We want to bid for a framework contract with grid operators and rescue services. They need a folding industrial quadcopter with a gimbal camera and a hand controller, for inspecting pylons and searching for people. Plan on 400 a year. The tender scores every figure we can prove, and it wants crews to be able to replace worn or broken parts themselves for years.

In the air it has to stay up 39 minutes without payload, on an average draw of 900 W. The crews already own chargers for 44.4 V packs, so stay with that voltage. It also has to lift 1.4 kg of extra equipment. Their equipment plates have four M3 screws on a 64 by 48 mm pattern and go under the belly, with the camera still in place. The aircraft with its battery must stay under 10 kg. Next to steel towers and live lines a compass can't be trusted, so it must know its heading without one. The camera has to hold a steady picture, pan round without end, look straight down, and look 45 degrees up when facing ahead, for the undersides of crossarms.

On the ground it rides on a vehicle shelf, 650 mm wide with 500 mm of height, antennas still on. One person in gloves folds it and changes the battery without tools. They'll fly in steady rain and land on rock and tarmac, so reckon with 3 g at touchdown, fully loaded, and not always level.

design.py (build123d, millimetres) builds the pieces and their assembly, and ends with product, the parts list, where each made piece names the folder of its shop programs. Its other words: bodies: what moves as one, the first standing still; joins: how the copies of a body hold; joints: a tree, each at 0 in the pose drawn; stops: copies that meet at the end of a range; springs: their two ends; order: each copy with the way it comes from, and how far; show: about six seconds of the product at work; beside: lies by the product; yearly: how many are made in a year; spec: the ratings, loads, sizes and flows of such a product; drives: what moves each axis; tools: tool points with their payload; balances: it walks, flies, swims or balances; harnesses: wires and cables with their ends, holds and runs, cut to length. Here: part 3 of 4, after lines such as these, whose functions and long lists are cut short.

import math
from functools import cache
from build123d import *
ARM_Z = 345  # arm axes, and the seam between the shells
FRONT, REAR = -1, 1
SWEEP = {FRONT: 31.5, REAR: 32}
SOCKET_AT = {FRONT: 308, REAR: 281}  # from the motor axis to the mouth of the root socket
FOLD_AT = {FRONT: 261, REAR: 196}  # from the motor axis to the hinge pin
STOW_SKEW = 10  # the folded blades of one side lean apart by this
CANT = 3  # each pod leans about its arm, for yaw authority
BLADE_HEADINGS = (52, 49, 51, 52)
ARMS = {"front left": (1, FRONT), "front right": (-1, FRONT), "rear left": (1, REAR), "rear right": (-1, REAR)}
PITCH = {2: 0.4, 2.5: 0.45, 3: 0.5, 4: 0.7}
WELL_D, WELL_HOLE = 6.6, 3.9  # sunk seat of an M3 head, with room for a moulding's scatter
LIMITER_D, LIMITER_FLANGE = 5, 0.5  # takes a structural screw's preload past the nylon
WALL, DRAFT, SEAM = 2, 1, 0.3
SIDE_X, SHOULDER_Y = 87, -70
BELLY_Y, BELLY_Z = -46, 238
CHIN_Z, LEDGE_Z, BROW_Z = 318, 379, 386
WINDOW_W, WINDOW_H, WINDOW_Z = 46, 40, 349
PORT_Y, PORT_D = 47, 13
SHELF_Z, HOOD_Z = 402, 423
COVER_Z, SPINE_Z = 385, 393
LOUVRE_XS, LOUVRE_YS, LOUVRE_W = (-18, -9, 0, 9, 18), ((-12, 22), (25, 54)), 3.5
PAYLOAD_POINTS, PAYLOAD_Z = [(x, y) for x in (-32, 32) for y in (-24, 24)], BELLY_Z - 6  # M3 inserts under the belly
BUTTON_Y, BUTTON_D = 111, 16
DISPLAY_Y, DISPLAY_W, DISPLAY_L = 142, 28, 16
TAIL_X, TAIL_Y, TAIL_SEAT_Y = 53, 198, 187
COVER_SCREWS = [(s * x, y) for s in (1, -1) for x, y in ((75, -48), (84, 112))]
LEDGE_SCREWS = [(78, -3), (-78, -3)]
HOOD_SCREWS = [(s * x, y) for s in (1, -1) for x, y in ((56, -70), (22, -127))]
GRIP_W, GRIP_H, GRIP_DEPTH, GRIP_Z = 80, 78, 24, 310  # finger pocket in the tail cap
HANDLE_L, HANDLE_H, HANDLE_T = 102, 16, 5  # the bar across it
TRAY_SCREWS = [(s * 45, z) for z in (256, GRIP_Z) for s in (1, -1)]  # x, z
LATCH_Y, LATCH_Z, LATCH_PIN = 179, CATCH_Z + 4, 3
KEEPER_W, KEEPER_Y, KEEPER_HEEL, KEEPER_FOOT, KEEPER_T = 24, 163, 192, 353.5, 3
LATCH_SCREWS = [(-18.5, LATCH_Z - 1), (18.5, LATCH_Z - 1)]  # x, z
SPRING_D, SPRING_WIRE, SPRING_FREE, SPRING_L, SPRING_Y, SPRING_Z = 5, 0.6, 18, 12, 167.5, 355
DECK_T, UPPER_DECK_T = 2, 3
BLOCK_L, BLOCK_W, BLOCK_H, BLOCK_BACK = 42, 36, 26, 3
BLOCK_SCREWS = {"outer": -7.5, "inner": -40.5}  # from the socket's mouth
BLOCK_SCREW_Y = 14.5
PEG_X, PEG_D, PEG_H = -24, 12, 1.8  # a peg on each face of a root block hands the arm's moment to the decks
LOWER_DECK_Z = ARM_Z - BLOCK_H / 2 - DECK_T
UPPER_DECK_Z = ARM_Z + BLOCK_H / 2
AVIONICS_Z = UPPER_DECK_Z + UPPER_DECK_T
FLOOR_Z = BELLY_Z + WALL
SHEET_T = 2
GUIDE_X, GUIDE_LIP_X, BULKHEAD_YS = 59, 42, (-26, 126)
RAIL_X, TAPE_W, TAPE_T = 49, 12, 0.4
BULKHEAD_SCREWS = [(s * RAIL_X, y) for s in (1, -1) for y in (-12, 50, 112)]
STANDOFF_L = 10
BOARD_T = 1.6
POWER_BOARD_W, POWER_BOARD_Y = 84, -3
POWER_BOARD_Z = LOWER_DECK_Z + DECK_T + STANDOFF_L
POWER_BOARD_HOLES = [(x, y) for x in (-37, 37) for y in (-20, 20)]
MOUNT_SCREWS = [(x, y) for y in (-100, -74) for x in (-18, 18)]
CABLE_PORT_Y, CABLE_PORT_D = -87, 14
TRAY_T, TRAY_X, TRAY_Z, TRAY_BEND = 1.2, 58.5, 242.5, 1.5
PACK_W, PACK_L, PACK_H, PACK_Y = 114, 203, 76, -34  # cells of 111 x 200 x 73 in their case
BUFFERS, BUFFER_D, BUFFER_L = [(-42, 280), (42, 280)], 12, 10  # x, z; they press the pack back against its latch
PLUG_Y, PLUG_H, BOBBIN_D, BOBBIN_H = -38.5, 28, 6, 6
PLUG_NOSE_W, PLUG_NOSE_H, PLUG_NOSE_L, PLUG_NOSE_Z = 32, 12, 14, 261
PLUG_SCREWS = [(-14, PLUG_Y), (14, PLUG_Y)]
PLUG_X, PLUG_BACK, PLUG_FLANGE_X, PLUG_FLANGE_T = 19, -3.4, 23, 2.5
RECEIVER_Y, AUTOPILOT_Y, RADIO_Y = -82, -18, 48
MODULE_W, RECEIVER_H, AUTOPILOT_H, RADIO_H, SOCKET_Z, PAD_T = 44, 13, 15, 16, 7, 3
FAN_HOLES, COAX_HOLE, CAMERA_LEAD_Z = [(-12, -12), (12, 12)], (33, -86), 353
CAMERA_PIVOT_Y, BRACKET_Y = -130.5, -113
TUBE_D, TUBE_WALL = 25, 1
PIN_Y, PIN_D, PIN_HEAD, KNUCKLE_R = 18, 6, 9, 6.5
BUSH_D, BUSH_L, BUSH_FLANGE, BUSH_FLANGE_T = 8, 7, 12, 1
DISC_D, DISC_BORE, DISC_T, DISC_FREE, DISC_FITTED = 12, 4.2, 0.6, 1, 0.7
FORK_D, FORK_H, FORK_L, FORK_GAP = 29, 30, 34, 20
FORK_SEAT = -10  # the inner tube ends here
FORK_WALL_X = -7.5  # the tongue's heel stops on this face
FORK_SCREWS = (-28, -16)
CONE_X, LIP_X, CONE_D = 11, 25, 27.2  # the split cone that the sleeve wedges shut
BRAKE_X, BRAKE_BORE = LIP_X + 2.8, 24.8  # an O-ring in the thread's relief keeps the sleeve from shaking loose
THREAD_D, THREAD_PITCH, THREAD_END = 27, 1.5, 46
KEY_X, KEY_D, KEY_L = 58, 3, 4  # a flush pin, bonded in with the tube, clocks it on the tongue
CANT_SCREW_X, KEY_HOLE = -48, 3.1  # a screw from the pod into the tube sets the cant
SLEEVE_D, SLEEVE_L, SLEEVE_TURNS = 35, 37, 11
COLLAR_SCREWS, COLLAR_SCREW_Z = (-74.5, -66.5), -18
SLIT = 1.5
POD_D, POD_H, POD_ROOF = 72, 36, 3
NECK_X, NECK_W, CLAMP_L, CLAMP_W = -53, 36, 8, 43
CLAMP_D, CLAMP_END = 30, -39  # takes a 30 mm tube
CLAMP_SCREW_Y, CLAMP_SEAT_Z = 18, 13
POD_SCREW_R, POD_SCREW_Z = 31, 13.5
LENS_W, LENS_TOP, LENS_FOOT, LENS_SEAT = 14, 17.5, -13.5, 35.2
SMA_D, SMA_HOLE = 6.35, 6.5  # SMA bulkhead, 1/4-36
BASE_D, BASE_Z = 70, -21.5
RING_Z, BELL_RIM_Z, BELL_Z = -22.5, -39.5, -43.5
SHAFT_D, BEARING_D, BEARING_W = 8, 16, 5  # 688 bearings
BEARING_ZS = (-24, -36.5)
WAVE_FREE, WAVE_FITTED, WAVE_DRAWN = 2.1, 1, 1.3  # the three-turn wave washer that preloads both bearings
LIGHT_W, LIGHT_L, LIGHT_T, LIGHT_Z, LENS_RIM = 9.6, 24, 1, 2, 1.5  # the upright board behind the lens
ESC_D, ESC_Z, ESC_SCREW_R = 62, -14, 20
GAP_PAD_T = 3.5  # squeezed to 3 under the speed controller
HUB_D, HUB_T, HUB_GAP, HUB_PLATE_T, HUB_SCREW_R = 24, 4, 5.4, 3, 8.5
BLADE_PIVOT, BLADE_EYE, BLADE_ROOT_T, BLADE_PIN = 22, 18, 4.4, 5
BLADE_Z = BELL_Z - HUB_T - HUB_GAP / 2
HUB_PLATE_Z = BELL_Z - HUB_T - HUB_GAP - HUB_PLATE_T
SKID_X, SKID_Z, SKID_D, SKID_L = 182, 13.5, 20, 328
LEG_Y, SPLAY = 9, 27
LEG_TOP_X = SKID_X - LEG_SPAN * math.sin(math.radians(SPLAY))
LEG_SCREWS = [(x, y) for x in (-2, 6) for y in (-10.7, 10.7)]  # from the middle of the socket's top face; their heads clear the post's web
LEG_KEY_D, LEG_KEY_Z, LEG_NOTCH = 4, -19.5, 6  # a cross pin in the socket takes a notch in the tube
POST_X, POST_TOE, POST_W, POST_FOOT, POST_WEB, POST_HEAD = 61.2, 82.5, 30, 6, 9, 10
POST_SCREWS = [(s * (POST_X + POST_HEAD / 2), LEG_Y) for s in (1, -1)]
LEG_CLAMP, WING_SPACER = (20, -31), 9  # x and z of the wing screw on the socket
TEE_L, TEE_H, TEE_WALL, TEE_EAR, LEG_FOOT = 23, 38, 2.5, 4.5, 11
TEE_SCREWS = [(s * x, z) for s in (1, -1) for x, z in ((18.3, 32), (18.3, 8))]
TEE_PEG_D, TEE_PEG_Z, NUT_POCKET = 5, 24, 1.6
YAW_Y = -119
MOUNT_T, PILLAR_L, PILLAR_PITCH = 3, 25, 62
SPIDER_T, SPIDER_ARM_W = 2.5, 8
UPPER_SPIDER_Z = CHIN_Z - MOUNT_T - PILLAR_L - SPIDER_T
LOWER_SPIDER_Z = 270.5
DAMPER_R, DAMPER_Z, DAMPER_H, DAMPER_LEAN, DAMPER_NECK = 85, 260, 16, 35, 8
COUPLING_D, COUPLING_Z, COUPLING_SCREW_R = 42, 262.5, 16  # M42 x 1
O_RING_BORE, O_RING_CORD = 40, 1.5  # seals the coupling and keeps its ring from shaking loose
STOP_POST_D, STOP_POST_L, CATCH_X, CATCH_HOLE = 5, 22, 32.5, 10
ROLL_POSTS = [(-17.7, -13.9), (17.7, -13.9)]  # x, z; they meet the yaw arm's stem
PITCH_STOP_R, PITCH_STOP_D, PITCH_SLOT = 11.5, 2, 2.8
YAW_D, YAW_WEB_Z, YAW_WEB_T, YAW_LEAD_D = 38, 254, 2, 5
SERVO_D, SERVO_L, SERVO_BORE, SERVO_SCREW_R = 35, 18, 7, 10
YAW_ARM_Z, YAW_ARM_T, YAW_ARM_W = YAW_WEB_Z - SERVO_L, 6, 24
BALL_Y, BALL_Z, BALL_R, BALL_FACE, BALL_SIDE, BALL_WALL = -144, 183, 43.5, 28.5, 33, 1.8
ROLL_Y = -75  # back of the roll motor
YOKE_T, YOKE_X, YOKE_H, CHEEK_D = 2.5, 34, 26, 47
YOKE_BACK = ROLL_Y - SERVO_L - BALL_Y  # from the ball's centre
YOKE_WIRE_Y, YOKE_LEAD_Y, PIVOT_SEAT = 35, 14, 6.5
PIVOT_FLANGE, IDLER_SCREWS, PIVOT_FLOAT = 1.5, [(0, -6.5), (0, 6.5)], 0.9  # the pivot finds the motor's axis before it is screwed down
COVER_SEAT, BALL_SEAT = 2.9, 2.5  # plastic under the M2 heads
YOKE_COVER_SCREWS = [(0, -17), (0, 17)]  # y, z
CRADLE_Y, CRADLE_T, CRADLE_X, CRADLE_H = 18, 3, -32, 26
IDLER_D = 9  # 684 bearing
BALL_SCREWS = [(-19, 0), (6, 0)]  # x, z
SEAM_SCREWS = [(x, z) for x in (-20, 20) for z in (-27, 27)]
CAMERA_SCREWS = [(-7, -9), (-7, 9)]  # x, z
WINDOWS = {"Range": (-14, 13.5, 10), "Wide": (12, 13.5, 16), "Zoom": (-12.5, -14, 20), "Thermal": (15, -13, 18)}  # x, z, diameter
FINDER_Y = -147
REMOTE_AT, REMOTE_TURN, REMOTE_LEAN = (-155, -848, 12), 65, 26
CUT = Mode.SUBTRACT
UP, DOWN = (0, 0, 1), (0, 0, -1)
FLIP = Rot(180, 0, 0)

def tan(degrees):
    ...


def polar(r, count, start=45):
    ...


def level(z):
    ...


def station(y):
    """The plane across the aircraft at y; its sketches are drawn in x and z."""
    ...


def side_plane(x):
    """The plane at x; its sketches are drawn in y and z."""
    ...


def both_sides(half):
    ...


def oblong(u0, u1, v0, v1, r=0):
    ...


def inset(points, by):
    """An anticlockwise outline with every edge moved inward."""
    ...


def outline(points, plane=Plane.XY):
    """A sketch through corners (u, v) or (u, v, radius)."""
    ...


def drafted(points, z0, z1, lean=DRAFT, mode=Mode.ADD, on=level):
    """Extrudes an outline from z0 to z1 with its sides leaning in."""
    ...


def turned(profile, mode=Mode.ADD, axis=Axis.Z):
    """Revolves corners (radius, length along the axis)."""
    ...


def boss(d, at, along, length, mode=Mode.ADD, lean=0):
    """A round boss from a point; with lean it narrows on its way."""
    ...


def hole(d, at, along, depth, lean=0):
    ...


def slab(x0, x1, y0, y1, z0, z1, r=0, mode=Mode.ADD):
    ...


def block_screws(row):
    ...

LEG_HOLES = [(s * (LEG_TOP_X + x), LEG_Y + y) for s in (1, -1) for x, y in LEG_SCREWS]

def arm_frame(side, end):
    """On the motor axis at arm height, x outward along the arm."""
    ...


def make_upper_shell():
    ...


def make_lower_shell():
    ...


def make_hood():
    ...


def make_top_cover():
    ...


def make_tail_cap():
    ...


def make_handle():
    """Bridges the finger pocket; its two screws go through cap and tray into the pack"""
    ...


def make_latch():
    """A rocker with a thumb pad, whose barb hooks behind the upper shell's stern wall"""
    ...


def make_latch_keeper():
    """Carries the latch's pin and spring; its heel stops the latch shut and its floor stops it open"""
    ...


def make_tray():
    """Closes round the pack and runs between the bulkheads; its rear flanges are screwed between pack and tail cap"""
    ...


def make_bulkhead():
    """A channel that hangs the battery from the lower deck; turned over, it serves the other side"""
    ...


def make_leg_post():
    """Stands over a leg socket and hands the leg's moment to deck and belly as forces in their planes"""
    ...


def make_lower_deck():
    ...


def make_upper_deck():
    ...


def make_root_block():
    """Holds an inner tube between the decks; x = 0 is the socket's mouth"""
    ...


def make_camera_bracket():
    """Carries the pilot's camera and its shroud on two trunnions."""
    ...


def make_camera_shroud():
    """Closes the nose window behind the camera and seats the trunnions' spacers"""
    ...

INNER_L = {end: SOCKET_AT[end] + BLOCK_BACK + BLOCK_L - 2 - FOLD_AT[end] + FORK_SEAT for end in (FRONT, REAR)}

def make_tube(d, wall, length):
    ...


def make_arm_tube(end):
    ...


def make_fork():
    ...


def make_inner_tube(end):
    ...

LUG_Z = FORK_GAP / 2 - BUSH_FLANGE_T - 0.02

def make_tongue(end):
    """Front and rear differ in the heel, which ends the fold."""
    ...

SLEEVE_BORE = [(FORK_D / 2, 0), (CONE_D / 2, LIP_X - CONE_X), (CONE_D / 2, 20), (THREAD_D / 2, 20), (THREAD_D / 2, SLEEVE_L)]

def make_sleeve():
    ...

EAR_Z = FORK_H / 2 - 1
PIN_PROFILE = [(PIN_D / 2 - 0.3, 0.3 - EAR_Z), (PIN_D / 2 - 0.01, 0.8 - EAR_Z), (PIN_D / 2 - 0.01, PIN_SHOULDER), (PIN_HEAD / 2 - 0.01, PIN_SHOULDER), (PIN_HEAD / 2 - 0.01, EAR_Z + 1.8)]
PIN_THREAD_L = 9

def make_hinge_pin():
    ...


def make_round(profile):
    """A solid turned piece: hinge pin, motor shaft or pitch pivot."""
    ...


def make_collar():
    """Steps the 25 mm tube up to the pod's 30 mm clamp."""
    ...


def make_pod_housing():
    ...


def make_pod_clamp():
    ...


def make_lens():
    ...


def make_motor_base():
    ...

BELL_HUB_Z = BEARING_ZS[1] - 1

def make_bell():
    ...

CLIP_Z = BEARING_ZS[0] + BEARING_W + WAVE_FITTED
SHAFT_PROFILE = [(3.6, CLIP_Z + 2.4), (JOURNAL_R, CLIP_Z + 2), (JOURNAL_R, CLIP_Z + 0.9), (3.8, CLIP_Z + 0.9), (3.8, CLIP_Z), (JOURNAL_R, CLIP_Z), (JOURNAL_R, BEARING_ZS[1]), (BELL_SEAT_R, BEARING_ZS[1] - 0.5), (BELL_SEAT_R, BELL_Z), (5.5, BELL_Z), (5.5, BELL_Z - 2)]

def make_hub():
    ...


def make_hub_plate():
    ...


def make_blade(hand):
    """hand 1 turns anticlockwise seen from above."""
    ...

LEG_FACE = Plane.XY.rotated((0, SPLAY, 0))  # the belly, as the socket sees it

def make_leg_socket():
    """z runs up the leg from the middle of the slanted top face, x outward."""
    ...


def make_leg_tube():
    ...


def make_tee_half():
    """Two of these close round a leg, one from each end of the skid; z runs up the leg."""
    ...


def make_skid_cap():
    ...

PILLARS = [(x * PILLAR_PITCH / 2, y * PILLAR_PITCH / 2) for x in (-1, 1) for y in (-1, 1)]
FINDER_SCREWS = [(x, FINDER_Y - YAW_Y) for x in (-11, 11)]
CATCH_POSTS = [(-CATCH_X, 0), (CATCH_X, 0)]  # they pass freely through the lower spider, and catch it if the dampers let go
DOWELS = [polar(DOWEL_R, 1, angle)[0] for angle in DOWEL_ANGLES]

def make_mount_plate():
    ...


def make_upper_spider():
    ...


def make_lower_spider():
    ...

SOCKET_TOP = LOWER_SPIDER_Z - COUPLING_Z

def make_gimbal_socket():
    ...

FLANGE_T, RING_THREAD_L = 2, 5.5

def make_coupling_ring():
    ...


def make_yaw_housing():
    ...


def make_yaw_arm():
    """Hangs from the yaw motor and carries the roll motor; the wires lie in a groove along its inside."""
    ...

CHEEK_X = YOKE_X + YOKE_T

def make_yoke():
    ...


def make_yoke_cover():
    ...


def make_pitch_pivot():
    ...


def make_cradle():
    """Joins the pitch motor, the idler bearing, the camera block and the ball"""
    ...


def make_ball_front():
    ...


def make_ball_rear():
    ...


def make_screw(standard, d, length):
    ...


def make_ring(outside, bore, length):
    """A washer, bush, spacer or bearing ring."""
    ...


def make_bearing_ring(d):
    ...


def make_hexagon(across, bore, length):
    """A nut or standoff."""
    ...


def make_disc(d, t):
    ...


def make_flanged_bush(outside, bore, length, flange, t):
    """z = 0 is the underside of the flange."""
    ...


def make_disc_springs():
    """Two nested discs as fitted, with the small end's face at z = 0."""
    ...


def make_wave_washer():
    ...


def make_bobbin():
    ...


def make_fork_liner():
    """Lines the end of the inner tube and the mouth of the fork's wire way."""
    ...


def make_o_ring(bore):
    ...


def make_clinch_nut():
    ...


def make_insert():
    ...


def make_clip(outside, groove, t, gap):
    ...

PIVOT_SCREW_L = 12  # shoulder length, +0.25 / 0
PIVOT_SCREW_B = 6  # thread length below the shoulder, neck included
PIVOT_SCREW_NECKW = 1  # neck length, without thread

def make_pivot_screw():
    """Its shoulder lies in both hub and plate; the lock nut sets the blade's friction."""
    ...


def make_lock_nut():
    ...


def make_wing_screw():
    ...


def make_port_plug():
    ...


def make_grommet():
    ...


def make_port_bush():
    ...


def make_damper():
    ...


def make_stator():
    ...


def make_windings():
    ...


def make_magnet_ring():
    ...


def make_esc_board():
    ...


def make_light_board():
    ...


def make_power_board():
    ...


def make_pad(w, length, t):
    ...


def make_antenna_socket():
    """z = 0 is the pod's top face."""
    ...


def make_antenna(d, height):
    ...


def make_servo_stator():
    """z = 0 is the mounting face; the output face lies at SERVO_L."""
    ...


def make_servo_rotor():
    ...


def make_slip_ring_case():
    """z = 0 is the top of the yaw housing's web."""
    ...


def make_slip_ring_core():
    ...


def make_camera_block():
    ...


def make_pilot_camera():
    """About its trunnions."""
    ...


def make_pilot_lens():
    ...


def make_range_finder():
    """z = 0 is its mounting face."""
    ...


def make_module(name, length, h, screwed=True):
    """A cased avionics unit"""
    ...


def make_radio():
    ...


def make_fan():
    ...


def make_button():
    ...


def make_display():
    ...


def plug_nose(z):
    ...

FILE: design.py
def make_pack():
    sole = TRAY_Z + TRAY_T
    with BuildPart() as pack:
        extrude(outline(oblong(-PACK_W / 2, PACK_W / 2, 0, PACK_H, 4), station(0)), -PACK_L)
        chamfer(pack.faces().filter_by(Axis.Y).edges(), 2)
        pocket = inset(plug_nose(PLUG_NOSE_Z - sole), -0.2)
        extrude(outline(pocket, station(0)), -PLUG_NOSE_L - 1, mode=CUT)
        drafted(inset(pocket, -1), 0, 1, 45, CUT, station)
        for x, z in TRAY_SCREWS:
            hole(4, (x, PACK_L, z - sole), (0, -1, 0), 7)
    return pack.part


def make_battery_plug():
    """It floats on two rubber mounts; the belly's front wall backs it while the pack is pushed on, and two ribs while it is pulled off."""
    with BuildPart() as plug:
        slab(-PLUG_X, PLUG_X, PLUG_BACK, 3.5, 0, PLUG_H, 1)
        slab(-PLUG_FLANGE_X, PLUG_FLANGE_X, PLUG_BACK, PLUG_BACK + PLUG_FLANGE_T, 0, PLUG_H)
        extrude(outline(plug_nose(PLUG_NOSE_Z - FLOOR_Z - BOBBIN_H), station(0)), PLUG_Y - PACK_Y - PLUG_NOSE_L)
        chamfer(plug.faces().sort_by(Axis.Y)[-1].edges(), 2)
        for x, _ in PLUG_SCREWS:
            hole(3, (x, 0, 0), UP, 7)
    return plug.part


# The hand controller is drawn on its face: x to the right, y up the screen, z out of it.
REMOTE_FACE = [(133, -3, 32), (133, 122, 14), (92, 160, 8), (66, 160, 8), (56, 157, 8)]
REMOTE_KEYS = [(s * x, 21) for s in (1, -1) for x in (62, 78, 93)] + [(s * 99, y) for s in (1, -1) for y in (39, 52)] + [(99, 66)]
REMOTE_LAMPS = [-10, -2, 2, 6, 10]
REMOTE_STICKS = [(-106, 96), (106, 96)]
REMOTE_ANTENNAS = [(-90, 146, -34), (90, 146, -34)]


def remote_keys(gap=0):
    with BuildSketch() as keys:
        with Locations(*REMOTE_KEYS):
            SlotOverall(12 + 2 * gap, 7 + 2 * gap)
        with Locations((0, REMOTE_KEYS[0][1])):  # power key
            SlotOverall(22 + 2 * gap, 8 + 2 * gap)
    return keys.sketch


def make_remote_case():
    floor = Plane((0, 0, 0), z_dir=(0, 1, tan(REMOTE_LEAN))).offset(-REMOTE_AT[2])
    with BuildPart() as case:
        face = both_sides(REMOTE_FACE)
        crown = both_sides([(118, 5, 18), (127, 120, 12), (90, 157, 6), (66, 157, 6), (56, 155.5, 6)])
        loft([outline(inset(face, 8), level(-42)), outline(face, level(-30)), outline(face, level(-10)), outline(crown, level(-2.5))], ruled=True)
        extrude(outline(inset(face, -1), level(-10.5)) - outline(inset(face, 0.8), level(-10.5)), -1, mode=CUT)  # seam of the case's halves
        panel = both_sides([(14, 14), (17, 19), (38, 19, 4), (46, 11), (101, 11, 4), (109, 19, 4), (109, 60, 6), (122, 76, 6), (123, 118, 8), (89, 154, 4)])
        extrude(outline(panel), -2.5)
        for side in (1, -1):  # grips, on which it stands
            grip = [(4, -38), (28, -96, 8), (62, -84, 20), (116, -38)]
            extrude(outline(grip, side_plane(side * 98)), 20, both=True)
            boss(16, (side * 113, 129, -24), (side, 1, 0), 12)  # shoulder dial
        split(bisect_by=floor, keep=Keep.TOP)
        slab(-86, 86, 30, 152, -1.5, 0, 2, CUT)
        for x, y in REMOTE_STICKS:
            boss(30, (x, y, 0), UP, 1.5, lean=30)
            boss(21, (x, y, 1.5), UP, 5, lean=40)
        boss(13, (-99, 67, 0), UP, 4, lean=20)
        extrude(remote_keys(1), -1.5, mode=CUT)
        extrude(remote_keys(), 2, both=True)
        for x in REMOTE_LAMPS:
            slab(x - 0.8, x + 0.8, 153, 157, -7, -1)
        for at in REMOTE_ANTENNAS:
            boss(13, at, (0, 1, 0), 18)
    return case.part


def make_remote_screen():
    with BuildPart() as screen:
        slab(-85, 85, 31, 151, -1.5, -0.2, 2)
    return screen.part


def make_remote_stick():
    with BuildPart() as stick:
        turned([(0, 6.5), (2.5, 6.5), (2.5, 16), (5, 17), (5, 26, 1.5), (0, 26)])
    return stick.part


def make_remote_antenna():
    with BuildPart() as antenna:
        turned([(0, 26), (7, 26), (7, 44), (5.5, 45), (5.5, 50), (0, 50)])
        loft([outline(oblong(-w, w, -t, t, 3), level(z)) for w, t, z in ((7.5, 6, 48), (7.5, 5, 190), (5.5, 3.5, 210))], ruled=True)
        for y in (-8, 4):
            slab(-3, 3, y, y + 4, 44, 53, mode=CUT)
        boss(4, (-8, 0, 46), (1, 0, 0), 16)  # knuckle pin
    return antenna.part


# ---- Places

ALONG_X = Rot(0, 90, 0)  # turns a piece's z onto x
HAND = [-side * end for side, end in ARMS.values()]  # 1 where the hinge pin lies on the arm's +y side, and the rotor turns clockwise
ENDS = [end for _, end in ARMS.values()]
TIPS = [arm_frame(side, end) for side, end in ARMS.values()]
ROOTS = [tip * Pos(-SOCKET_AT[end], 0, 0) for tip, end in zip(TIPS, ENDS)]
FOLDS = [tip * Pos(-FOLD_AT[end], 0, 0) for tip, end in zip(TIPS, ENDS)]
HINGES = [fold * Rot(90 - 90 * hand, 0, 0) for fold, hand in zip(FOLDS, HAND)]
PINS = [hinge * Pos(0, PIN_Y, 0) for hinge in HINGES]
PODS = [tip * Rot(-CANT * hand, 0, 0) for tip, hand in zip(TIPS, HAND)]
ROTORS = [pod * Rot(0, 0, hand * (angle + SWEEP[end])) for pod, hand, end, angle in zip(PODS, HAND, ENDS, BLADE_HEADINGS)]
BLADES = [[rotor * Rot(0, 0, a) * Pos(BLADE_PIVOT, 0, BLADE_Z) for a in (0, 180)] for rotor in ROTORS]
LEGS = [Pos(0, LEG_Y, 0) * Rot(0, 0, a) * Pos(LEG_TOP_X, 0, BELLY_Z) * Rot(0, -SPLAY, 0) for a in (0, 180)]
TEES = [Pos(side * SKID_X, LEG_Y, SKID_Z) * Rot(0, -side * SPLAY, 0) for side in (1, -1)]
TEE_HALVES = [tee * Rot(0, 0, a) for tee in TEES for a in (0, 180)]
FORWARD, AFT = Rot(90, 0, 0), Rot(-90, 0, 0)  # turn a piece's z toward the nose or the tail
YAW = Pos(0, YAW_Y, 0)
BALL = Pos(0, BALL_Y, BALL_Z)
SERVOS = [YAW * Pos(0, 0, YAW_WEB_Z) * FLIP, Pos(0, ROLL_Y, BALL_Z) * FORWARD, BALL * Pos(YOKE_X, 0, 0) * Rot(0, -90, 0)]
CHEEKS = [BALL * Pos(side * CHEEK_X, 0, 0) * Rot(0, side * 90, 0) for side in (1, -1)]
TRUNNIONS = [Pos(side * 15, CAMERA_PIVOT_Y, WINDOW_Z) * Rot(0, side * 90, 0) for side in (1, -1)]
REMOTE = Pos(*REMOTE_AT) * Rot(0, 0, REMOTE_TURN) * Rot(90 - REMOTE_LEAN, 0, 0)
DECK_TOP = LOWER_DECK_Z + DECK_T
LIGHT = Pos(LENS_SEAT - LENS_RIM - LIGHT_T, 0, LIGHT_Z) * ALONG_X


def put(piece, frames, *places):
    """Copies of a piece: in each frame, one at each place."""
    return [frame * place * piece for frame in frames for place in places or [Pos()]]


def spots(points, z, turn=Rot()):
    return [Pos(x, y, z) * turn for x, y in points]


SHELL_SEATS = spots(block_screws("outer"), LOWER_DECK_Z - WALL, FLIP) + spots(block_screws("outer"), AVIONICS_Z + WALL)


def cap_screw(d, length):
    return make_screw("ISO4762", d, length)


def button_screw(d, length):
    return make_screw("ISO7380", d, length)


if __name__ == "__main__":
    assembly = Compound(children=[
        make_lower_shell(),  # Lower shell-1
        make_upper_shell(),  # Upper shell-1
        make_hood(),  # Nose hood-1
        make_top_cover(),  # Top cover-1
        *put(make_port_plug(), [Pos(s * SIDE_X, PORT_Y, ARM_Z) * Rot(0, s * 90, 0) for s in (1, -1)]),  # Port plug
        *put(make_insert(), spots(COVER_SCREWS, LEDGE_Z)),  # Cover insert
        *put(make_insert(), spots(PAYLOAD_POINTS, PAYLOAD_Z, FLIP)),  # Payload insert
        Pos(0, (LOUVRE_YS[0][0] + LOUVRE_YS[1][1]) / 2, SHELF_Z - WALL - 0.3) * make_pad(45, 73, 0.3),  # Vent membrane-1
        *put(button_screw(3, 6), spots(COVER_SCREWS, LEDGE_Z + WALL)),  # Cover screw
        *put(button_screw(3, 6), spots(LEDGE_SCREWS, LEDGE_Z - 5)),  # Ledge screw
        *put(make_screw("TAPPING", 2.2, 9.5), spots(HOOD_SCREWS, BROW_Z - WALL, FLIP)),  # Hood screw
        *put(make_flanged_bush(LIMITER_D, 3.7, WALL + LIMITER_FLANGE, WELL_D - 0.2, LIMITER_FLANGE), SHELL_SEATS),  # Compression limiter
        *put(cap_screw(3, 12), SHELL_SEATS, Pos(0, 0, LIMITER_FLANGE)),  # Shell screw
        *put(make_bulkhead(), [Pos(), Pos(0, 0, FLOOR_Z + LOWER_DECK_Z) * Rot(0, 180, 0)]),  # Bulkhead
        *put(make_pad(TAPE_W, BULKHEAD_YS[1] - BULKHEAD_YS[0], TAPE_T), spots(both_sides([(RAIL_X, sum(BULKHEAD_YS) / 2)]), FLOOR_Z + SHEET_T)),  # Slide tape
        *put(make_clinch_nut(), spots(BULKHEAD_SCREWS, LOWER_DECK_Z - SHEET_T, FLIP)),  # Clinch nut
        *put(cap_screw(3, 8), spots(BULKHEAD_SCREWS, DECK_TOP)),  # Bulkhead screw
        Pos(0, 0, LOWER_DECK_Z) * make_lower_deck(),  # Lower deck-1
        Pos(0, 0, UPPER_DECK_Z) * make_upper_deck(),  # Upper deck-1
        *put(cap_screw(3, 8), spots(block_screws("inner"), LOWER_DECK_Z, FLIP) + spots(block_screws("inner"), AVIONICS_Z)),  # Deck screw
        *put(make_hexagon(5.5, 3, STANDOFF_L), [Pos(0, POWER_BOARD_Y, 0)], *spots(POWER_BOARD_HOLES, DECK_TOP)),  # Standoff
        *put(make_hexagon(5.5, 3, STANDOFF_L), spots(MOUNT_SCREWS, LOWER_DECK_Z - STANDOFF_L)),  # Standoff
        *put(make_hexagon(5.5, 3, 40), spots(LEDGE_SCREWS, DECK_TOP)),  # Ledge standoff
        *put(button_screw(3, 6), [Pos(0, POWER_BOARD_Y, 0)], *spots(POWER_BOARD_HOLES, LOWER_DECK_Z, FLIP)),  # Standoff screw
        *put(button_screw(3, 6), spots(LEDGE_SCREWS, LOWER_DECK_Z, FLIP) + spots(MOUNT_SCREWS[2:], DECK_TOP)),  # Standoff screw
        Pos(0, POWER_BOARD_Y, POWER_BOARD_Z) * make_power_board(),  # Power board-1
        *put(button_screw(3, 6), [Pos(0, POWER_BOARD_Y, 0)], *spots(POWER_BOARD_HOLES, POWER_BOARD_Z + BOARD_T)),  # Power board screw

        Pos(0, PLUG_Y, FLOOR_Z + BOBBIN_H) * make_battery_plug(),  # Battery plug-1
        *put(make_bobbin(), spots(PLUG_SCREWS, FLOOR_Z)),  # Plug mount
        *put(make_disc(BUFFER_D, BUFFER_L), [Pos(x, BELLY_Y + WALL + (ARM_Z - z) * tan(DRAFT), z) * Rot(DRAFT - 90, 0, 0) for x, z in BUFFERS]),  # Pack buffer
        *put(button_screw(3, 5), spots(PLUG_SCREWS, BELLY_Z, FLIP)),  # Plug screw
        Pos(0, AUTOPILOT_Y, AVIONICS_Z) * make_pad(40, 54, PAD_T),  # Autopilot pad-1
        Pos(0, AUTOPILOT_Y, AVIONICS_Z + PAD_T) * make_module("Autopilot", 58, AUTOPILOT_H, screwed=False),  # Autopilot-1
        Pos(0, RECEIVER_Y, AVIONICS_Z) * make_module("Satellite receiver", 36, RECEIVER_H),  # Satellite receiver-1
        Pos(0, RADIO_Y, AVIONICS_Z) * make_radio(),  # Radio-1
        *put(button_screw(3, 6), spots([(x, y) for y in (RECEIVER_Y, RADIO_Y) for x in (-16, 16)], UPPER_DECK_Z, FLIP)),  # Module screw
        Pos(0, RADIO_Y, AVIONICS_Z + RADIO_H) * make_fan(),  # Fan-1
        *put(button_screw(3, 16), [Pos(0, RADIO_Y, 0)], *spots(FAN_HOLES, AVIONICS_Z + RADIO_H + 10)),  # Fan screw
        Pos(0, BUTTON_Y, SPINE_Z) * make_button(),  # Power button-1
        Pos(0, BUTTON_Y, SPINE_Z - WALL - 3) * make_hexagon(18, BUTTON_D, 3),  # Power button nut-1
        Pos(0, DISPLAY_Y, SPINE_Z) * make_display(),  # Display-1
        make_camera_bracket(),  # Camera bracket-1
        make_camera_shroud(),  # Camera shroud-1
        *put(button_screw(3, 8), spots(MOUNT_SCREWS[:2], DECK_TOP + SHEET_T)),  # Bracket screw
        Pos(0, CAMERA_PIVOT_Y, WINDOW_Z) * make_pilot_camera(),  # Pilot camera-1
        Pos(0, CAMERA_PIVOT_Y - 14, WINDOW_Z) * FORWARD * make_pilot_lens(),  # Pilot camera lens-1
        *put(make_ring(5, 2.2, 12), TRUNNIONS),  # Trunnion spacer
        *put(cap_screw(2, 20), TRUNNIONS, Pos(0, 0, 14)),  # Trunnion screw
        make_tray(),  # Battery tray-1
        Pos(0, PACK_Y, TRAY_Z + TRAY_T) * make_pack(),  # Battery pack-1
        make_tail_cap(),  # Tail cap-1
        make_latch(),  # Battery latch-1
        make_latch_keeper(),  # Latch keeper-1
        Pos(-KEEPER_W / 2, LATCH_Y, LATCH_Z) * ALONG_X * make_disc(LATCH_PIN, KEEPER_W),  # Latch pin-1
        Pos(0, SPRING_Y, SPRING_Z) * make_tube(SPRING_D, SPRING_WIRE, SPRING_L),  # Latch spring-1
        Pos(0, TAIL_Y, GRIP_Z) * AFT * make_handle(),  # Battery handle-1
        *put(button_screw(4, 35), [Pos(x, TAIL_Y, z) * AFT for x, z in TRAY_SCREWS[:2]]),  # Tray screw
        *put(button_screw(4, 40), [Pos(x, TAIL_Y + HANDLE_T, z) * AFT for x, z in TRAY_SCREWS[2:]]),  # Handle screw
        *put(make_screw("TAPPING", 2.9, 9.5), [Pos(x, TAIL_SEAT_Y - KEEPER_T, z) * FORWARD for x, z in LATCH_SCREWS]),  # Latch screw
        *put(make_root_block(), ROOTS),  # Root block
        *put(button_screw(3, 6), ROOTS, Pos(PEG_X, 0, BLOCK_H / 2 + PEG_H)),  # Root screw
        *put(make_inner_tube(FRONT), FOLDS[:2], Pos(FORK_SEAT - INNER_L[FRONT], 0, 0) * ALONG_X),  # Front inner tube
        *put(make_inner_tube(REAR), FOLDS[2:], Pos(FORK_SEAT - INNER_L[REAR], 0, 0) * ALONG_X),  # Rear inner tube
        *put(make_fork(), HINGES),  # Hinge fork
        *put(button_screw(3, 5), FOLDS, *[turn * Pos(x, 0, FORK_H / 2) for turn in (Rot(), FLIP) for x in FORK_SCREWS]),  # Fork screw
        *put(make_fork_liner(), FOLDS, Pos(FORK_WALL_X, 0, 0) * ALONG_X),  # Fork liner
        *put(make_tongue(FRONT), HINGES[:2]),  # Front hinge tongue
        *put(make_tongue(REAR), HINGES[2:]),  # Hinge tongue
        *put(make_flanged_bush(BUSH_D, PIN_D + 0.02, BUSH_L, BUSH_FLANGE, BUSH_FLANGE_T), PINS, Pos(0, 0, LUG_Z), FLIP * Pos(0, 0, LUG_Z)),  # Hinge bush
        *put(make_hinge_pin(), PINS),  # Hinge pin
        *put(make_disc_springs(), PINS, Pos(0, 0, -EAR_Z - DISC_T - DISC_FITTED)),  # Hinge disc spring
        *put(button_screw(4, 8), PINS, FLIP * Pos(0, 0, EAR_Z + DISC_T + DISC_FITTED)),  # Hinge screw
        *put(make_o_ring(BRAKE_BORE), FOLDS, Pos(BRAKE_X, 0, 0) * ALONG_X),  # Sleeve O-ring
        *put(make_sleeve(), FOLDS, Pos(CONE_X, 0, 0) * ALONG_X),  # Lock sleeve
        *put(make_arm_tube(FRONT), HINGES[:2], Pos(THREAD_END, 0, 0) * ALONG_X),  # Front arm tube
        *put(make_arm_tube(REAR), HINGES[2:], Pos(THREAD_END, 0, 0) * ALONG_X),  # Rear arm tube
        *put(make_disc(KEY_D, KEY_L), HINGES, Pos(KEY_X, TUBE_D / 2 - 0.15, 0) * FORWARD),  # Tube pin
        *put(make_collar(), PODS),  # Tube collar
        *put(button_screw(3, 12), PODS, *[Pos(x, 6, COLLAR_SCREW_Z) * AFT for x in COLLAR_SCREWS]),  # Collar screw
        *put(make_pod_housing(), PODS),  # Pod housing
        *put(make_grommet(), ROOTS, Pos(-BLOCK_BACK - BLOCK_L, 0, 0) * ALONG_X),  # Wire grommet
        *put(make_grommet(), PODS, Pos(CLAMP_END, 0, 0) * ALONG_X),  # Wire grommet
        *put(make_pod_clamp(), PODS),  # Pod clamp
        *put(button_screw(3, 8), PODS, Pos(CANT_SCREW_X, 0, -POD_H / 2) * FLIP),  # Cant screw
        *put(cap_screw(3, 20), PODS, *spots([(NECK_X + CLAMP_L / 2, s * CLAMP_SCREW_Y) for s in (1, -1)], CLAMP_SEAT_Z)),  # Clamp screw
        *put(cap_screw(3, 35), PODS, *spots(polar(POD_SCREW_R, 4), POD_SCREW_Z)),  # Pod screw
        *put(make_lens(), PODS[:2]),  # Red lens
        *put(make_lens(), PODS[2:]),  # Green lens
        *put(make_light_board(), PODS[:2], LIGHT),  # Red light board
        *put(make_light_board(), PODS[2:], LIGHT),  # Green light board
        *put(make_antenna_socket(), PODS, Pos(0, 0, POD_H / 2)),  # Antenna socket
        *put(make_hexagon(8, SMA_D, 2), PODS, Pos(0, 0, POD_H / 2)),  # Antenna nut
        *put(make_antenna(23, 60), PODS[:2], Pos(0, 0, POD_H / 2)),  # Satellite antenna
        *put(make_antenna(17, 64), PODS[2:], Pos(0, 0, POD_H / 2)),  # Radio antenna
        *put(make_motor_base(), PODS),  # Motor base
        *put(make_esc_board(), PODS, Pos(0, 0, ESC_Z)),  # Speed controller
        *put(make_pad(21, 9, GAP_PAD_T), PODS, Pos(0, 13.5, ESC_Z - GAP_PAD_T)),  # Thermal pad
        *put(button_screw(2.5, 6), PODS, *spots(polar(ESC_SCREW_R, 4), ESC_Z + BOARD_T)),  # Speed controller screw
        *put(make_stator(), PODS),  # Motor stator
        *put(make_windings(), PODS),  # Motor windings
        *put(make_bearing_ring(BEARING_D), PODS, *[Pos(0, 0, z) for z in BEARING_ZS]),  # Motor bearing outer ring
        *put(make_bearing_ring(SHAFT_D), PODS, *[Pos(0, 0, z) for z in BEARING_ZS]),  # Motor bearing inner ring
        *put(make_magnet_ring(), ROTORS),  # Motor rotor
        *put(make_bell(), ROTORS),  # Motor bell
        *put(make_round(SHAFT_PROFILE), ROTORS),  # Motor shaft
        *put(make_wave_washer(), ROTORS, Pos(0, 0, CLIP_Z - WAVE_DRAWN)),  # Wave washer
        *put(make_clip(10.4, 7.6, 0.8, 1.8), ROTORS, Pos(0, 0, CLIP_Z + 0.05)),  # Shaft circlip
        *put(make_hub(), ROTORS),  # Propeller hub
        *put(make_hub_plate(), ROTORS, Pos(0, 0, HUB_PLATE_Z)),  # Hub plate
        *put(cap_screw(3, 18), ROTORS, *spots(polar(HUB_SCREW_R, 4), HUB_PLATE_Z, FLIP)),  # Hub screw
        *put(make_blade(-1), BLADES[0] + BLADES[3]),  # Propeller blade CW
        *put(make_blade(1), BLADES[1] + BLADES[2]),  # Propeller blade CCW
        *put(make_ring(10, 5.3, (HUB_GAP - BLADE_ROOT_T) / 2), sum(BLADES, []), Pos(0, 0, BLADE_ROOT_T / 2), Pos(0, 0, -HUB_GAP / 2)),  # Friction washer
        *put(make_pivot_screw(), sum(BLADES, []), Pos(0, 0, HUB_PLATE_Z + PIVOT_SCREW_L - BLADE_Z) * FLIP),  # Pivot screw
        *put(make_lock_nut(), sum(BLADES, []), Pos(0, 0, BELL_Z - BLADE_Z)),  # Pivot nut
        *put(make_leg_socket(), LEGS),  # Leg socket
        *put(make_disc(LEG_KEY_D, 30), LEGS, Pos(0, -15, LEG_KEY_Z) * AFT),  # Leg pin
        *put(make_leg_post(), [Pos(0, LEG_Y, 0)], Rot(), Rot(0, 0, 180)),  # Leg post
        *put(cap_screw(4, 14), spots(LEG_HOLES, FLOOR_Z + POST_FOOT)),  # Leg screw
        *put(button_screw(4, 10), spots(POST_SCREWS, DECK_TOP)),  # Leg post screw
        *put(make_ring(8, 4.2, WING_SPACER), LEGS, Pos(LEG_CLAMP[0], 7, LEG_CLAMP[1]) * AFT),  # Wing screw spacer
        *put(make_wing_screw(), LEGS, Pos(LEG_CLAMP[0], 7 + WING_SPACER, LEG_CLAMP[1]) * AFT * Rot(0, 0, 90)),  # Wing screw
        *put(make_leg_tube(), TEES, Pos(0, 0, LEG_FOOT)),  # Leg tube
        *put(make_tube(SKID_D, TUBE_WALL, SKID_L), TEES, Pos(0, -SKID_L / 2, 0) * AFT),  # Skid tube
        *put(make_tee_half(), TEE_HALVES),  # Tee half
        *put(cap_screw(2.5, 10), TEE_HALVES, *[Pos(x, -TEE_EAR, z) * FORWARD for x, z in TEE_SCREWS[:2]]),  # Tee screw
        *put(make_hexagon(5, 2.5, 2), TEE_HALVES, *[Pos(x, TEE_EAR - NUT_POCKET, z) * AFT * Rot(0, 0, 90) for x, z in TEE_SCREWS[:2]]),  # Tee nut
        *put(make_skid_cap(), TEES, Pos(0, -SKID_L / 2, 0) * AFT, Pos(0, SKID_L / 2, 0) * FORWARD),  # Skid cap
        YAW * Pos(0, 0, CHIN_Z - MOUNT_T) * make_mount_plate(),  # Mount plate-1
        Pos(0, CABLE_PORT_Y, CHIN_Z - MOUNT_T) * make_port_bush(),  # Cable bush-1
        *put(button_screw(3, 10), spots(MOUNT_SCREWS, CHIN_Z - MOUNT_T, FLIP)),  # Mount screw
        Pos(0, FINDER_Y, CHIN_Z - MOUNT_T) * make_range_finder(),  # Range finder-1
        *put(button_screw(3, 8), [YAW], *spots(FINDER_SCREWS, CHIN_Z)),  # Range finder screw
        *put(make_ring(5, 3, PILLAR_L), [YAW], *spots(PILLARS, UPPER_SPIDER_Z + SPIDER_T)),  # Pillar
        *put(make_screw("ISO10642", 3, 8), [YAW], *spots(PILLARS, CHIN_Z - 0.09)),  # Pillar top screw
        *put(button_screw(3, 8), [YAW], *spots(PILLARS, UPPER_SPIDER_Z, FLIP)),  # Pillar foot screw
        YAW * Pos(0, 0, UPPER_SPIDER_Z) * make_upper_spider(),  # Upper spider-1
        YAW * Pos(0, 0, LOWER_SPIDER_Z) * make_lower_spider(),  # Lower spider-1
        *put(make_damper(), [YAW * Rot(0, 0, 45 + 90 * k) for k in range(4)], Pos(DAMPER_R, 0, DAMPER_Z) * Rot(0, DAMPER_LEAN, 0)),  # Damper
        *put(make_ring(STOP_POST_D, 3, STOP_POST_L), [YAW], *spots(CATCH_POSTS, UPPER_SPIDER_Z, FLIP)),  # Catch post
        *put(make_ring(12, 3.2, 1), [YAW], *spots(CATCH_POSTS, UPPER_SPIDER_Z - STOP_POST_L, FLIP)),  # Catch washer
        *put(button_screw(3, 8), [YAW], *spots(CATCH_POSTS, UPPER_SPIDER_Z + SPIDER_T), *spots(CATCH_POSTS, UPPER_SPIDER_Z - STOP_POST_L - 1, FLIP)),  # Catch screw
        YAW * Pos(0, 0, COUPLING_Z) * make_gimbal_socket(),  # Gimbal socket-1
        YAW * Pos(0, 0, LOWER_SPIDER_Z - 1.2) * make_o_ring(O_RING_BORE),  # Coupling O-ring-1
        *put(button_screw(2.5, 8), [YAW], *spots(polar(COUPLING_SCREW_R, 4), LOWER_SPIDER_Z + SPIDER_T)),  # Gimbal socket screw
        YAW * Pos(0, 0, COUPLING_Z) * make_coupling_ring(),  # Coupling ring-1
        YAW * Pos(0, 0, COUPLING_Z) * make_yaw_housing(),  # Yaw housing-1
        *put(make_disc(2, 8), [YAW], *spots(DOWELS, COUPLING_Z - 4)),  # Coupling dowel
        YAW * Pos(0, 0, YAW_WEB_Z + YAW_WEB_T) * make_slip_ring_case(),  # Slip ring case-1
        YAW * Pos(0, 0, YAW_WEB_Z + YAW_WEB_T) * make_slip_ring_core(),  # Slip ring core-1
        *put(make_servo_stator(), SERVOS),  # Gimbal motor stator
        *put(make_servo_rotor(), SERVOS),  # Gimbal motor output
        *put(button_screw(2.5, 6), SERVOS[:1], *spots(polar(SERVO_SCREW_R, 4), -YAW_WEB_T, FLIP)),  # Gimbal stator screw
        *put(button_screw(2.5, 6), SERVOS[1:], *spots(polar(SERVO_SCREW_R, 4), -YOKE_T, FLIP)),  # Gimbal stator screw
        *put(button_screw(2.5, 6), SERVOS, *spots(polar(SERVO_SCREW_R, 4), SERVO_L + YOKE_T)),  # Gimbal output screw
        YAW * Pos(0, 0, YAW_ARM_Z) * make_yaw_arm(),  # Yaw arm-1
        BALL * make_yoke(),  # Yoke-1
        *put(make_yoke_cover(), CHEEKS),  # Yoke cover
        *put(cap_screw(2, 5), CHEEKS, *[Pos(z, y, COVER_SEAT) for y, z in YOKE_COVER_SCREWS]),  # Yoke cover screw
        *put(make_ring(STOP_POST_D, 3, STOP_POST_L), [BALL], *[Pos(x, YOKE_BACK, z) * AFT for x, z in ROLL_POSTS]),  # Roll stop post
        *put(button_screw(3, 8), [BALL], *[Pos(x, YOKE_BACK - YOKE_T, z) * FORWARD for x, z in ROLL_POSTS]),  # Roll stop screw
        BALL * Pos(-CHEEK_X, PITCH_STOP_R, 0) * ALONG_X * make_disc(PITCH_STOP_D, 10),  # Pitch stop pin-1
        BALL * Pos(-CHEEK_X, 0, 0) * ALONG_X * make_pitch_pivot(),  # Pitch pivot-1
        *put(cap_screw(2, 4), CHEEKS[1:], *[Pos(z, y, PIVOT_FLANGE) for y, z in IDLER_SCREWS]),  # Pitch pivot screw
        BALL * Pos(CRADLE_X, 0, 0) * ALONG_X * make_ring(IDLER_D, 5.6, 4),  # Pitch bearing outer ring-1
        BALL * Pos(CRADLE_X, 0, 0) * ALONG_X * make_ring(5.6, 4, 4),  # Pitch bearing inner ring-1
        BALL * make_cradle(),  # Camera cradle-1
        BALL * make_camera_block(),  # Camera block-1
        *put(button_screw(2.5, 6), [BALL], *[Pos(x, CRADLE_Y + CRADLE_T, z) * AFT for x, z in CAMERA_SCREWS]),  # Camera screw
        BALL * FORWARD * make_ball_front(),  # Ball front shell-1
        BALL * AFT * make_ball_rear(),  # Ball rear shell-1
        *put(cap_screw(2, 5), [BALL], *[Pos(x, CRADLE_Y + CRADLE_T + BALL_SEAT, z) * AFT for x, z in BALL_SCREWS]),  # Ball shell screw
        *put(make_screw("TAPPING", 2.2, 9.5), [BALL], *[Pos(x, BALL_SEAT, z) * AFT for x, z in SEAM_SCREWS]),  # Ball seam screw
        *put(make_ring(SERVO_BORE - 0.06, SERVO_BORE - 1, YOKE_T), SERVOS, Pos(0, 0, SERVO_L)),  # Wire bush
        *put(make_ring(SERVO_BORE - 0.06, SERVO_BORE - 1, YOKE_T), CHEEKS[:1], *[Pos(0, y, -YOKE_T) for y in (0, YOKE_LEAD_Y, YOKE_WIRE_Y)]),  # Wire bush
        BALL * FORWARD * Pos(*WINDOWS["Range"][:2], BALL_FACE - 0.9) * make_disc(WINDOWS["Range"][2], 0.7),  # Range window-1
        BALL * FORWARD * Pos(*WINDOWS["Wide"][:2], BALL_FACE - 0.9) * make_disc(WINDOWS["Wide"][2], 0.7),  # Wide window-1
        BALL * FORWARD * Pos(*WINDOWS["Zoom"][:2], BALL_FACE - 0.9) * make_disc(WINDOWS["Zoom"][2], 0.7),  # Zoom window-1
        BALL * FORWARD * Pos(*WINDOWS["Thermal"][:2], BALL_FACE - 0.9) * make_disc(WINDOWS["Thermal"][2], 0.7),  # Thermal window-1
        REMOTE * make_remote_case(),  # Remote case-1
        REMOTE * make_remote_screen(),  # Remote screen-1
        *put(make_remote_stick(), [REMOTE], *spots(REMOTE_STICKS, 0)),  # Remote stick
        *put(make_disc(14, 8), [REMOTE * Pos(*at) * AFT for at in REMOTE_ANTENNAS], Pos(0, 0, 18)),  # Remote antenna collar
        *put(make_remote_antenna(), [REMOTE * Pos(*at) * AFT for at in REMOTE_ANTENNAS]),  # Remote antenna
    ])


# ---- The product


def point(frame, x=0, y=0, z=0):
    return [round(v, 3) for v in (frame * Pos(x, y, z)).position]


def heading(frame, x=0, y=0, z=0):
    return [round(v, 6) for v in (frame * Pos(x, y, z)).position - frame.position]


def copies(name, count, group=0):
    """The names of a piece's first, second, ... group of copies."""
    return [f"{name}-{group * count + k + 1}" for k in range(count)]


def step(names, way=None, travel=40):
    names = [names] if isinstance(names, str) else names
    return {"put": names, "from": way, "travel": travel} if way else {"put": names}


def group(name, way, travel, *steps):
    return [{"group": name, "steps": list(steps)}, step(f"@{name}", way, travel)]


def thread(d, start, way, length, male=False, pitch=None):
    return {"male": male, "d": d, "pitch": pitch or PITCH[d], "from": list(start), "to": list(Vector(start) + Vector(way) * length)}


def made(folder, material, finish, *threads):
    return {"folder": folder, "material": material, "finish": finish, **({"threads": list(threads)} if threads else {})}


def bought(name, material, finish, grams, *threads, **more):
    return {"bought": name, "material": material, "finish": finish, "grams": grams, **({"threads": list(threads)} if threads else {}), **more}


def stowed(i):
    """Turns a hub across its arm and folds both blades in under the tube."""
    name = list(ARMS)[i]
    skew = STOW_SKEW * ARMS[name][0]
    return {f"{name} rotor": BLADE_HEADINGS[i] + SWEEP[ENDS[i]] + 90, f"{name} blade 1 fold": skew - 90 * HAND[i], f"{name} blade 2 fold": skew + 90 * HAND[i]}


ALLOY, SHEET_ALLOY, LAMINATE, NYLON, BLEND = "aluminium 6061-T6", "aluminium 5052-H32", "phenolic laminate", "PA6-GF30", "PC-ABS"
ANODISED, BRIGHT, CHARCOAL, CARBON, GREY = "black anodised", "aluminium", "#303032 plastic", "#232325 plastic", "#454547 plastic"
SERVO = "hollow-shaft gimbal motor 3510, 12 V, 0.08 N m, with bearings, magnetic encoder and CAN driver"
MOTOR = "frameless brushless outrunner motor 6210, 130 KV, 24N28P, 44.4 V 1200 W"
SLIP_RING = "capsule slip ring, 8 ways, 2 A"
PILOT_CAMERA = "pilot's camera 1080p, 12 V 2 W, Ethernet"
CONTROLLER = "hand-held ground station with 7 inch screen, two sticks and its own cells"
MACHINE_SCREWS = {
    "ISO7380 M3x5": ["Fork screw", "Plug screw"],
    "ISO7380 M3x6": ["Cover screw", "Ledge screw", "Standoff screw", "Power board screw", "Module screw", "Root screw"],
    "ISO7380 M3x8": ["Bracket screw", "Range finder screw", "Pillar foot screw", "Cant screw", "Catch screw", "Roll stop screw"],
    "ISO7380 M3x10": ["Mount screw"],
    "ISO7380 M3x12": ["Collar screw"],
    "ISO7380 M3x16": ["Fan screw"],
    "ISO7380 M4x10": ["Leg post screw"],
    "ISO7380 M4x35": ["Tray screw"],
    "ISO7380 M4x40": ["Handle screw"],
    "ISO7380 M2.5x6": ["Speed controller screw", "Gimbal stator screw", "Gimbal output screw", "Camera screw"],
    "ISO7380 M2.5x8": ["Gimbal socket screw"],
    "ISO4762 M2x4": ["Pitch pivot screw"],
    "ISO4762 M2x5": ["Yoke cover screw", "Ball shell screw"],
    "ISO4762 M2x20": ["Trunnion screw"],
    "ISO4762 M2.5x10": ["Tee screw"],
    "ISO4762 M3x8": ["Bulkhead screw", "Deck screw"],
    "ISO4762 M3x12": ["Shell screw"],
    "ISO4762 M3x18": ["Hub screw"],
    "ISO4762 M3x20": ["Clamp screw"],
    "ISO4762 M3x35": ["Pod screw"],
    "ISO4762 M4x14": ["Leg screw"],
    "ISO10642 M3x8": ["Pillar top screw"],
}
OTHER_FASTENERS = {
    "ISO7380 M4x8, thread lock": ["Hinge screw"],  # it sets the disc springs and seats on nothing
    "ISO4032 M2.5": ["Tee nut"],
    "ISO10511 M4": ["Pivot nut"],
    "TAPPING 2.2x9.5": ["Hood screw", "Ball seam screw"],
    "TAPPING 2.9x9.5": ["Latch screw"],
}
TONGUE_THREAD = thread(THREAD_D, (THREAD_END, 0, 0), (-1, 0, 0), THREAD_END - LIP_X - 5, True, THREAD_PITCH)
MODULE_THREADS = [thread(3, (x, 0, 0), UP, 5) for x in (-16, 16)]

pieces = {
    "Lower shell": made("lower_shell", NYLON, CHARCOAL),
    "Upper shell": made("upper_shell", NYLON, CHARCOAL),
    "Nose hood": made("nose_hood", BLEND, CHARCOAL),
    "Top cover": made("top_cover", BLEND, CHARCOAL),
    "Tail cap": made("tail_cap", BLEND, CHARCOAL),
    "Battery latch": made("battery_latch", "acetal (POM)", "black plastic"),
    "Latch keeper": made("latch_keeper", ALLOY, ANODISED),
    "Latch spring": made("latch_spring", "stainless steel 304", "stainless steel"),
    "Battery tray": made("battery_tray", SHEET_ALLOY, ANODISED),
    "Battery handle": made("battery_handle", ALLOY, ANODISED),
    "Bulkhead": made("bulkhead", SHEET_ALLOY, ANODISED),
    "Leg post": made("leg_post", ALLOY, ANODISED, thread(4, (POST_SCREWS[0][0], 0, LOWER_DECK_Z), DOWN, 9)),
    "Camera shroud": made("camera_shroud", "ASA", "black plastic"),
    "Camera bracket": made("camera_bracket", SHEET_ALLOY, ANODISED),
    "Lower deck": made("lower_deck", LAMINATE, CARBON),
    "Upper deck": made("upper_deck", LAMINATE, CARBON),
    "Power board": made("power_board", "FR4", "green"),
    "Speed controller": made("speed_controller", "FR4", "green"),
    "Red light board": made("red_light_board", "FR4", "white"),
    "Green light board": made("green_light_board", "FR4", "white"),
    "Root block": made("root_block", ALLOY, ANODISED, thread(3, (PEG_X, 0, BLOCK_H / 2 + PEG_H), DOWN, 3.7), *[thread(3, (x, s * BLOCK_SCREW_Y, way * BLOCK_H / 2), (0, 0, -way), 8.5) for x in BLOCK_SCREWS.values() for s in (1, -1) for way in (1, -1)]),
    "Front inner tube": made("front_inner_tube", ALLOY, ANODISED),
    "Rear inner tube": made("rear_inner_tube", ALLOY, ANODISED),
    "Hinge fork": made("hinge_fork", ALLOY, ANODISED, *[thread(3, (x, 0, way * FORK_H / 2), (0, 0, -way), 4) for x in FORK_SCREWS for way in (1, -1)]),
    "Hinge tongue": made("hinge_tongue", ALLOY, ANODISED, TONGUE_THREAD),
    "Front hinge tongue": made("front_hinge_tongue", ALLOY, ANODISED, TONGUE_THREAD),
    "Hinge pin": made("hinge_pin", "stainless steel 420", "stainless steel", thread(4, (0, 0, PIN_PROFILE[0][1]), UP, PIN_THREAD_L)),
    "Lock sleeve": made("lock_sleeve", ALLOY, ANODISED, thread(THREAD_D, (0, 0, SLEEVE_L), DOWN, SLEEVE_L - SLEEVE_BORE[3][1], False, THREAD_PITCH)),
    "Front arm tube": made("front_arm_tube", LAMINATE, CARBON),
    "Rear arm tube": made("rear_arm_tube", LAMINATE, CARBON),
    "Tube collar": made("tube_collar", ALLOY, ANODISED, *[thread(3, (x, -SLIT / 2, COLLAR_SCREW_Z), (0, -1, 0), 5) for x in COLLAR_SCREWS]),
    "Pod housing": made("pod_housing", ALLOY, ANODISED, thread(3, (CANT_SCREW_X, 0, -POD_H / 2), UP, 3), *[thread(3, (NECK_X + CLAMP_L / 2, s * CLAMP_SCREW_Y, 0), DOWN, 8) for s in (1, -1)]),
    "Pod clamp": made("pod_clamp", ALLOY, ANODISED),
    "Red lens": made("light_lens", "PC", "#ff5a5a plastic"),
    "Green lens": made("light_lens", "PC", "#35d04a plastic"),
    "Motor base": made("motor_base", ALLOY, BRIGHT, *[thread(3, (*p, BASE_Z), UP, 3.5) for p in polar(POD_SCREW_R, 4)], *[thread(2.5, (*p, ESC_Z), DOWN, 7) for p in polar(ESC_SCREW_R, 4)]),
    "Motor bell": made("motor_bell", ALLOY, BRIGHT, *[thread(3, (*p, BELL_Z), UP, BELL_HUB_Z - BELL_Z) for p in polar(HUB_SCREW_R, 4)]),
    "Motor shaft": made("motor_shaft", "stainless steel 420", "stainless steel"),
    "Propeller hub": made("propeller_hub", ALLOY, ANODISED),
    "Hub plate": made("hub_plate", ALLOY, ANODISED),
    "Propeller blade CW": made("blade_cw", NYLON, GREY),
    "Propeller blade CCW": made("blade_ccw", NYLON, GREY),
    "Leg socket": made("leg_socket", ALLOY, ANODISED, thread(4, (LEG_CLAMP[0], -SLIT / 2, LEG_CLAMP[1]), (0, -1, 0), 6), *[thread(4, LEG_FACE.from_local_coords(p), -LEG_FACE.z_dir, 7.5) for p in LEG_SCREWS]),
    "Leg tube": made("leg_tube", ALLOY, ANODISED),
    "Skid tube": made("skid_tube", ALLOY, ANODISED),
    "Tee half": made("tee_half", NYLON, CARBON),
    "Skid cap": made("skid_cap", "rubber EPDM", "black rubber"),
    "Mount plate": made("mount_plate", SHEET_ALLOY, ANODISED),
    "Upper spider": made("upper_spider", SHEET_ALLOY, ANODISED),
    "Lower spider": made("lower_spider", SHEET_ALLOY, ANODISED),

    "Gimbal socket": made("gimbal_socket", ALLOY, ANODISED, thread(COUPLING_D, (0, 0, 0), UP, SOCKET_TOP - 2, True, 1), *[thread(2.5, (*p, 0), UP, SOCKET_TOP) for p in polar(COUPLING_SCREW_R, 4)]),
    "Coupling ring": made("coupling_ring", ALLOY, ANODISED, thread(COUPLING_D, (0, 0, 0), UP, RING_THREAD_L, False, 1)),
    "Yaw housing": made("yaw_housing", ALLOY, ANODISED),
    "Yaw arm": made("yaw_arm", ALLOY, ANODISED),
    "Yoke": made("yoke", SHEET_ALLOY, ANODISED, *[thread(2, (s * YOKE_X, y, z), (s, 0, 0), YOKE_T) for s, holes in ((1, YOKE_COVER_SCREWS), (-1, YOKE_COVER_SCREWS + IDLER_SCREWS)) for y, z in holes]),
    "Yoke cover": made("yoke_cover", BLEND, CHARCOAL),
    "Pitch pivot": made("pitch_pivot", "stainless steel 303", "stainless steel"),
    "Camera cradle": made("camera_cradle", ALLOY, ANODISED, *[thread(2, (x, CRADLE_Y, z), (0, 1, 0), CRADLE_T) for x, z in BALL_SCREWS]),
    "Ball front shell": made("ball_front_shell", BLEND, GREY),
    "Ball rear shell": made("ball_rear_shell", BLEND, GREY),
    **{name: {"bought": f"{size}, nylon patch", "finish": "blackened steel"} for size, names in MACHINE_SCREWS.items() for name in names},
    **{name: {"bought": size, "finish": "blackened steel"} for size, names in OTHER_FASTENERS.items() for name in names},
    "Cover insert": {"bought": "INSERT M3x4"},
    "Clinch nut": {"bought": "CLINCH M3"},
    "Payload insert": {"bought": "INSERT M3x4"},
    "Leg pin": {"bought": "ISO2338 4x30", "finish": "blackened steel"},
    "Pitch stop pin": {"bought": "ISO2338 2x10"},
    "Sleeve O-ring": {"bought": "ORING 24x1.5"},
    "Latch pin": {"bought": "ISO2338 3x24", "finish": "stainless steel"},
    "Coupling O-ring": {"bought": "ORING 40x1.5"},
    "Coupling dowel": {"bought": "ISO2338 2x8"},
    "Motor bearing outer ring": {"bought": "BEARING 688"},
    "Motor bearing inner ring": {"bought": "BEARING 688"},
    "Pitch bearing outer ring": {"bought": "BEARING 684"},
    "Pitch bearing inner ring": {"bought": "BEARING 684"},
    "Shaft circlip": bought("shaft circlip DIN 471 8 x 0.8, groove 7.6 x 0.9", "spring steel", "blackened spring steel", 0.24, flexible=True),
    "Hinge bush": bought("flanged bronze bush 6 x 8 x 7, flange 12 x 1", "phosphor bronze", "bronze", 1.9),
    "Hinge disc spring": bought(f"pair of nested disc springs DIN 2093 12 x 4.2 x 0.6, each {DISC_FREE} high when free", "stainless spring steel 301", "blackened spring steel", 0.9),
    "Wave washer": bought(f"wave spring washer 8.2 x 10.4 x 0.15, three turns crest to crest, {WAVE_FREE} free, 15 N", "spring steel", "blackened spring steel", 0.04, flexible=True),
    "Tube pin": bought("dowel pin 3 m6 x 4", "stainless steel 304", "blackened steel", 0.2),
    "Fork liner": bought("edge ring for a 19 mm bore", "rubber EPDM", "black rubber", 0.4),
    "Compression limiter": bought("flanged compression limiter for M3, 5 x 2.5, knurled", "brass", "nickel", 0.2),
    "Slide tape": bought("self-adhesive nylon slide tape 12 x 0.4", "PA6", "black plastic", 0.8),
    "Vent membrane": bought("self-adhesive water-repellent vent mesh 45 x 73", "fabric", "black plastic", 0.3),
    "Pack buffer": bought("self-adhesive buffer 12 x 10, 40 Shore A", "rubber EPDM", "black rubber", 1.3),
    "Plug mount": bought("rubber bobbin mount 6 x 6, M3 male-female", "rubber NR", "black rubber", 0.9, thread(3, (0, 0, 0), UP, 4), thread(3, (0, 0, BOBBIN_H), UP, 6, True)),
    "Catch washer": bought("large washer 3.2 x 12 x 1", "stainless steel 304", "blackened steel", 0.8),
    "Wing screw spacer": bought("aluminium spacer 8 x 4.2 x 9", "aluminium", ANODISED, 0.9),
    **{name: bought("round standoff M3 x 22, female-female, 5 across, aluminium", "aluminium", ANODISED, 0.8, thread(3, (0, 0, 0), UP, STOP_POST_L)) for name in ("Catch post", "Roll stop post")},
    "Friction washer": bought("nylon washer 5.3 x 10 x 0.5", "PA6", "black plastic", 0.03),
    "Pivot screw": bought("shoulder screw 5 x 12, M4 x 6, 12.9", "alloy steel 12.9", "blackened steel", 4, thread(4, (0, 0, -PIVOT_SCREW_NECKW), DOWN, PIVOT_SCREW_B - PIVOT_SCREW_NECKW, True)),
    "Wing screw": bought("wing screw M4 x 25, DIN 316, nylon patch", "steel", "blackened steel", 5, thread(4, (0, 0, 0), DOWN, 25, True)),
    "Standoff": bought("hexagon standoff M3 x 10, female-female, 5.5 across flats, aluminium", "aluminium", BRIGHT, 0.5, thread(3, (0, 0, 0), UP, STANDOFF_L)),
    "Ledge standoff": bought("hexagon standoff M3 x 40, female-female, 5.5 across flats, aluminium", "aluminium", BRIGHT, 2.2, thread(3, (0, 0, 0), UP, 40)),
    "Pillar": bought("round standoff M3 x 25, female-female, 5 across, aluminium", "aluminium", ANODISED, 0.9, thread(3, (0, 0, 0), UP, PILLAR_L)),
    "Trunnion spacer": bought("aluminium spacer 5 x 2.2 x 12", "aluminium", BRIGHT, 0.5),
    "Port plug": bought("blanking grommet for a 13 mm hole, 2 mm panel", "rubber EPDM", CHARCOAL, 0.8),
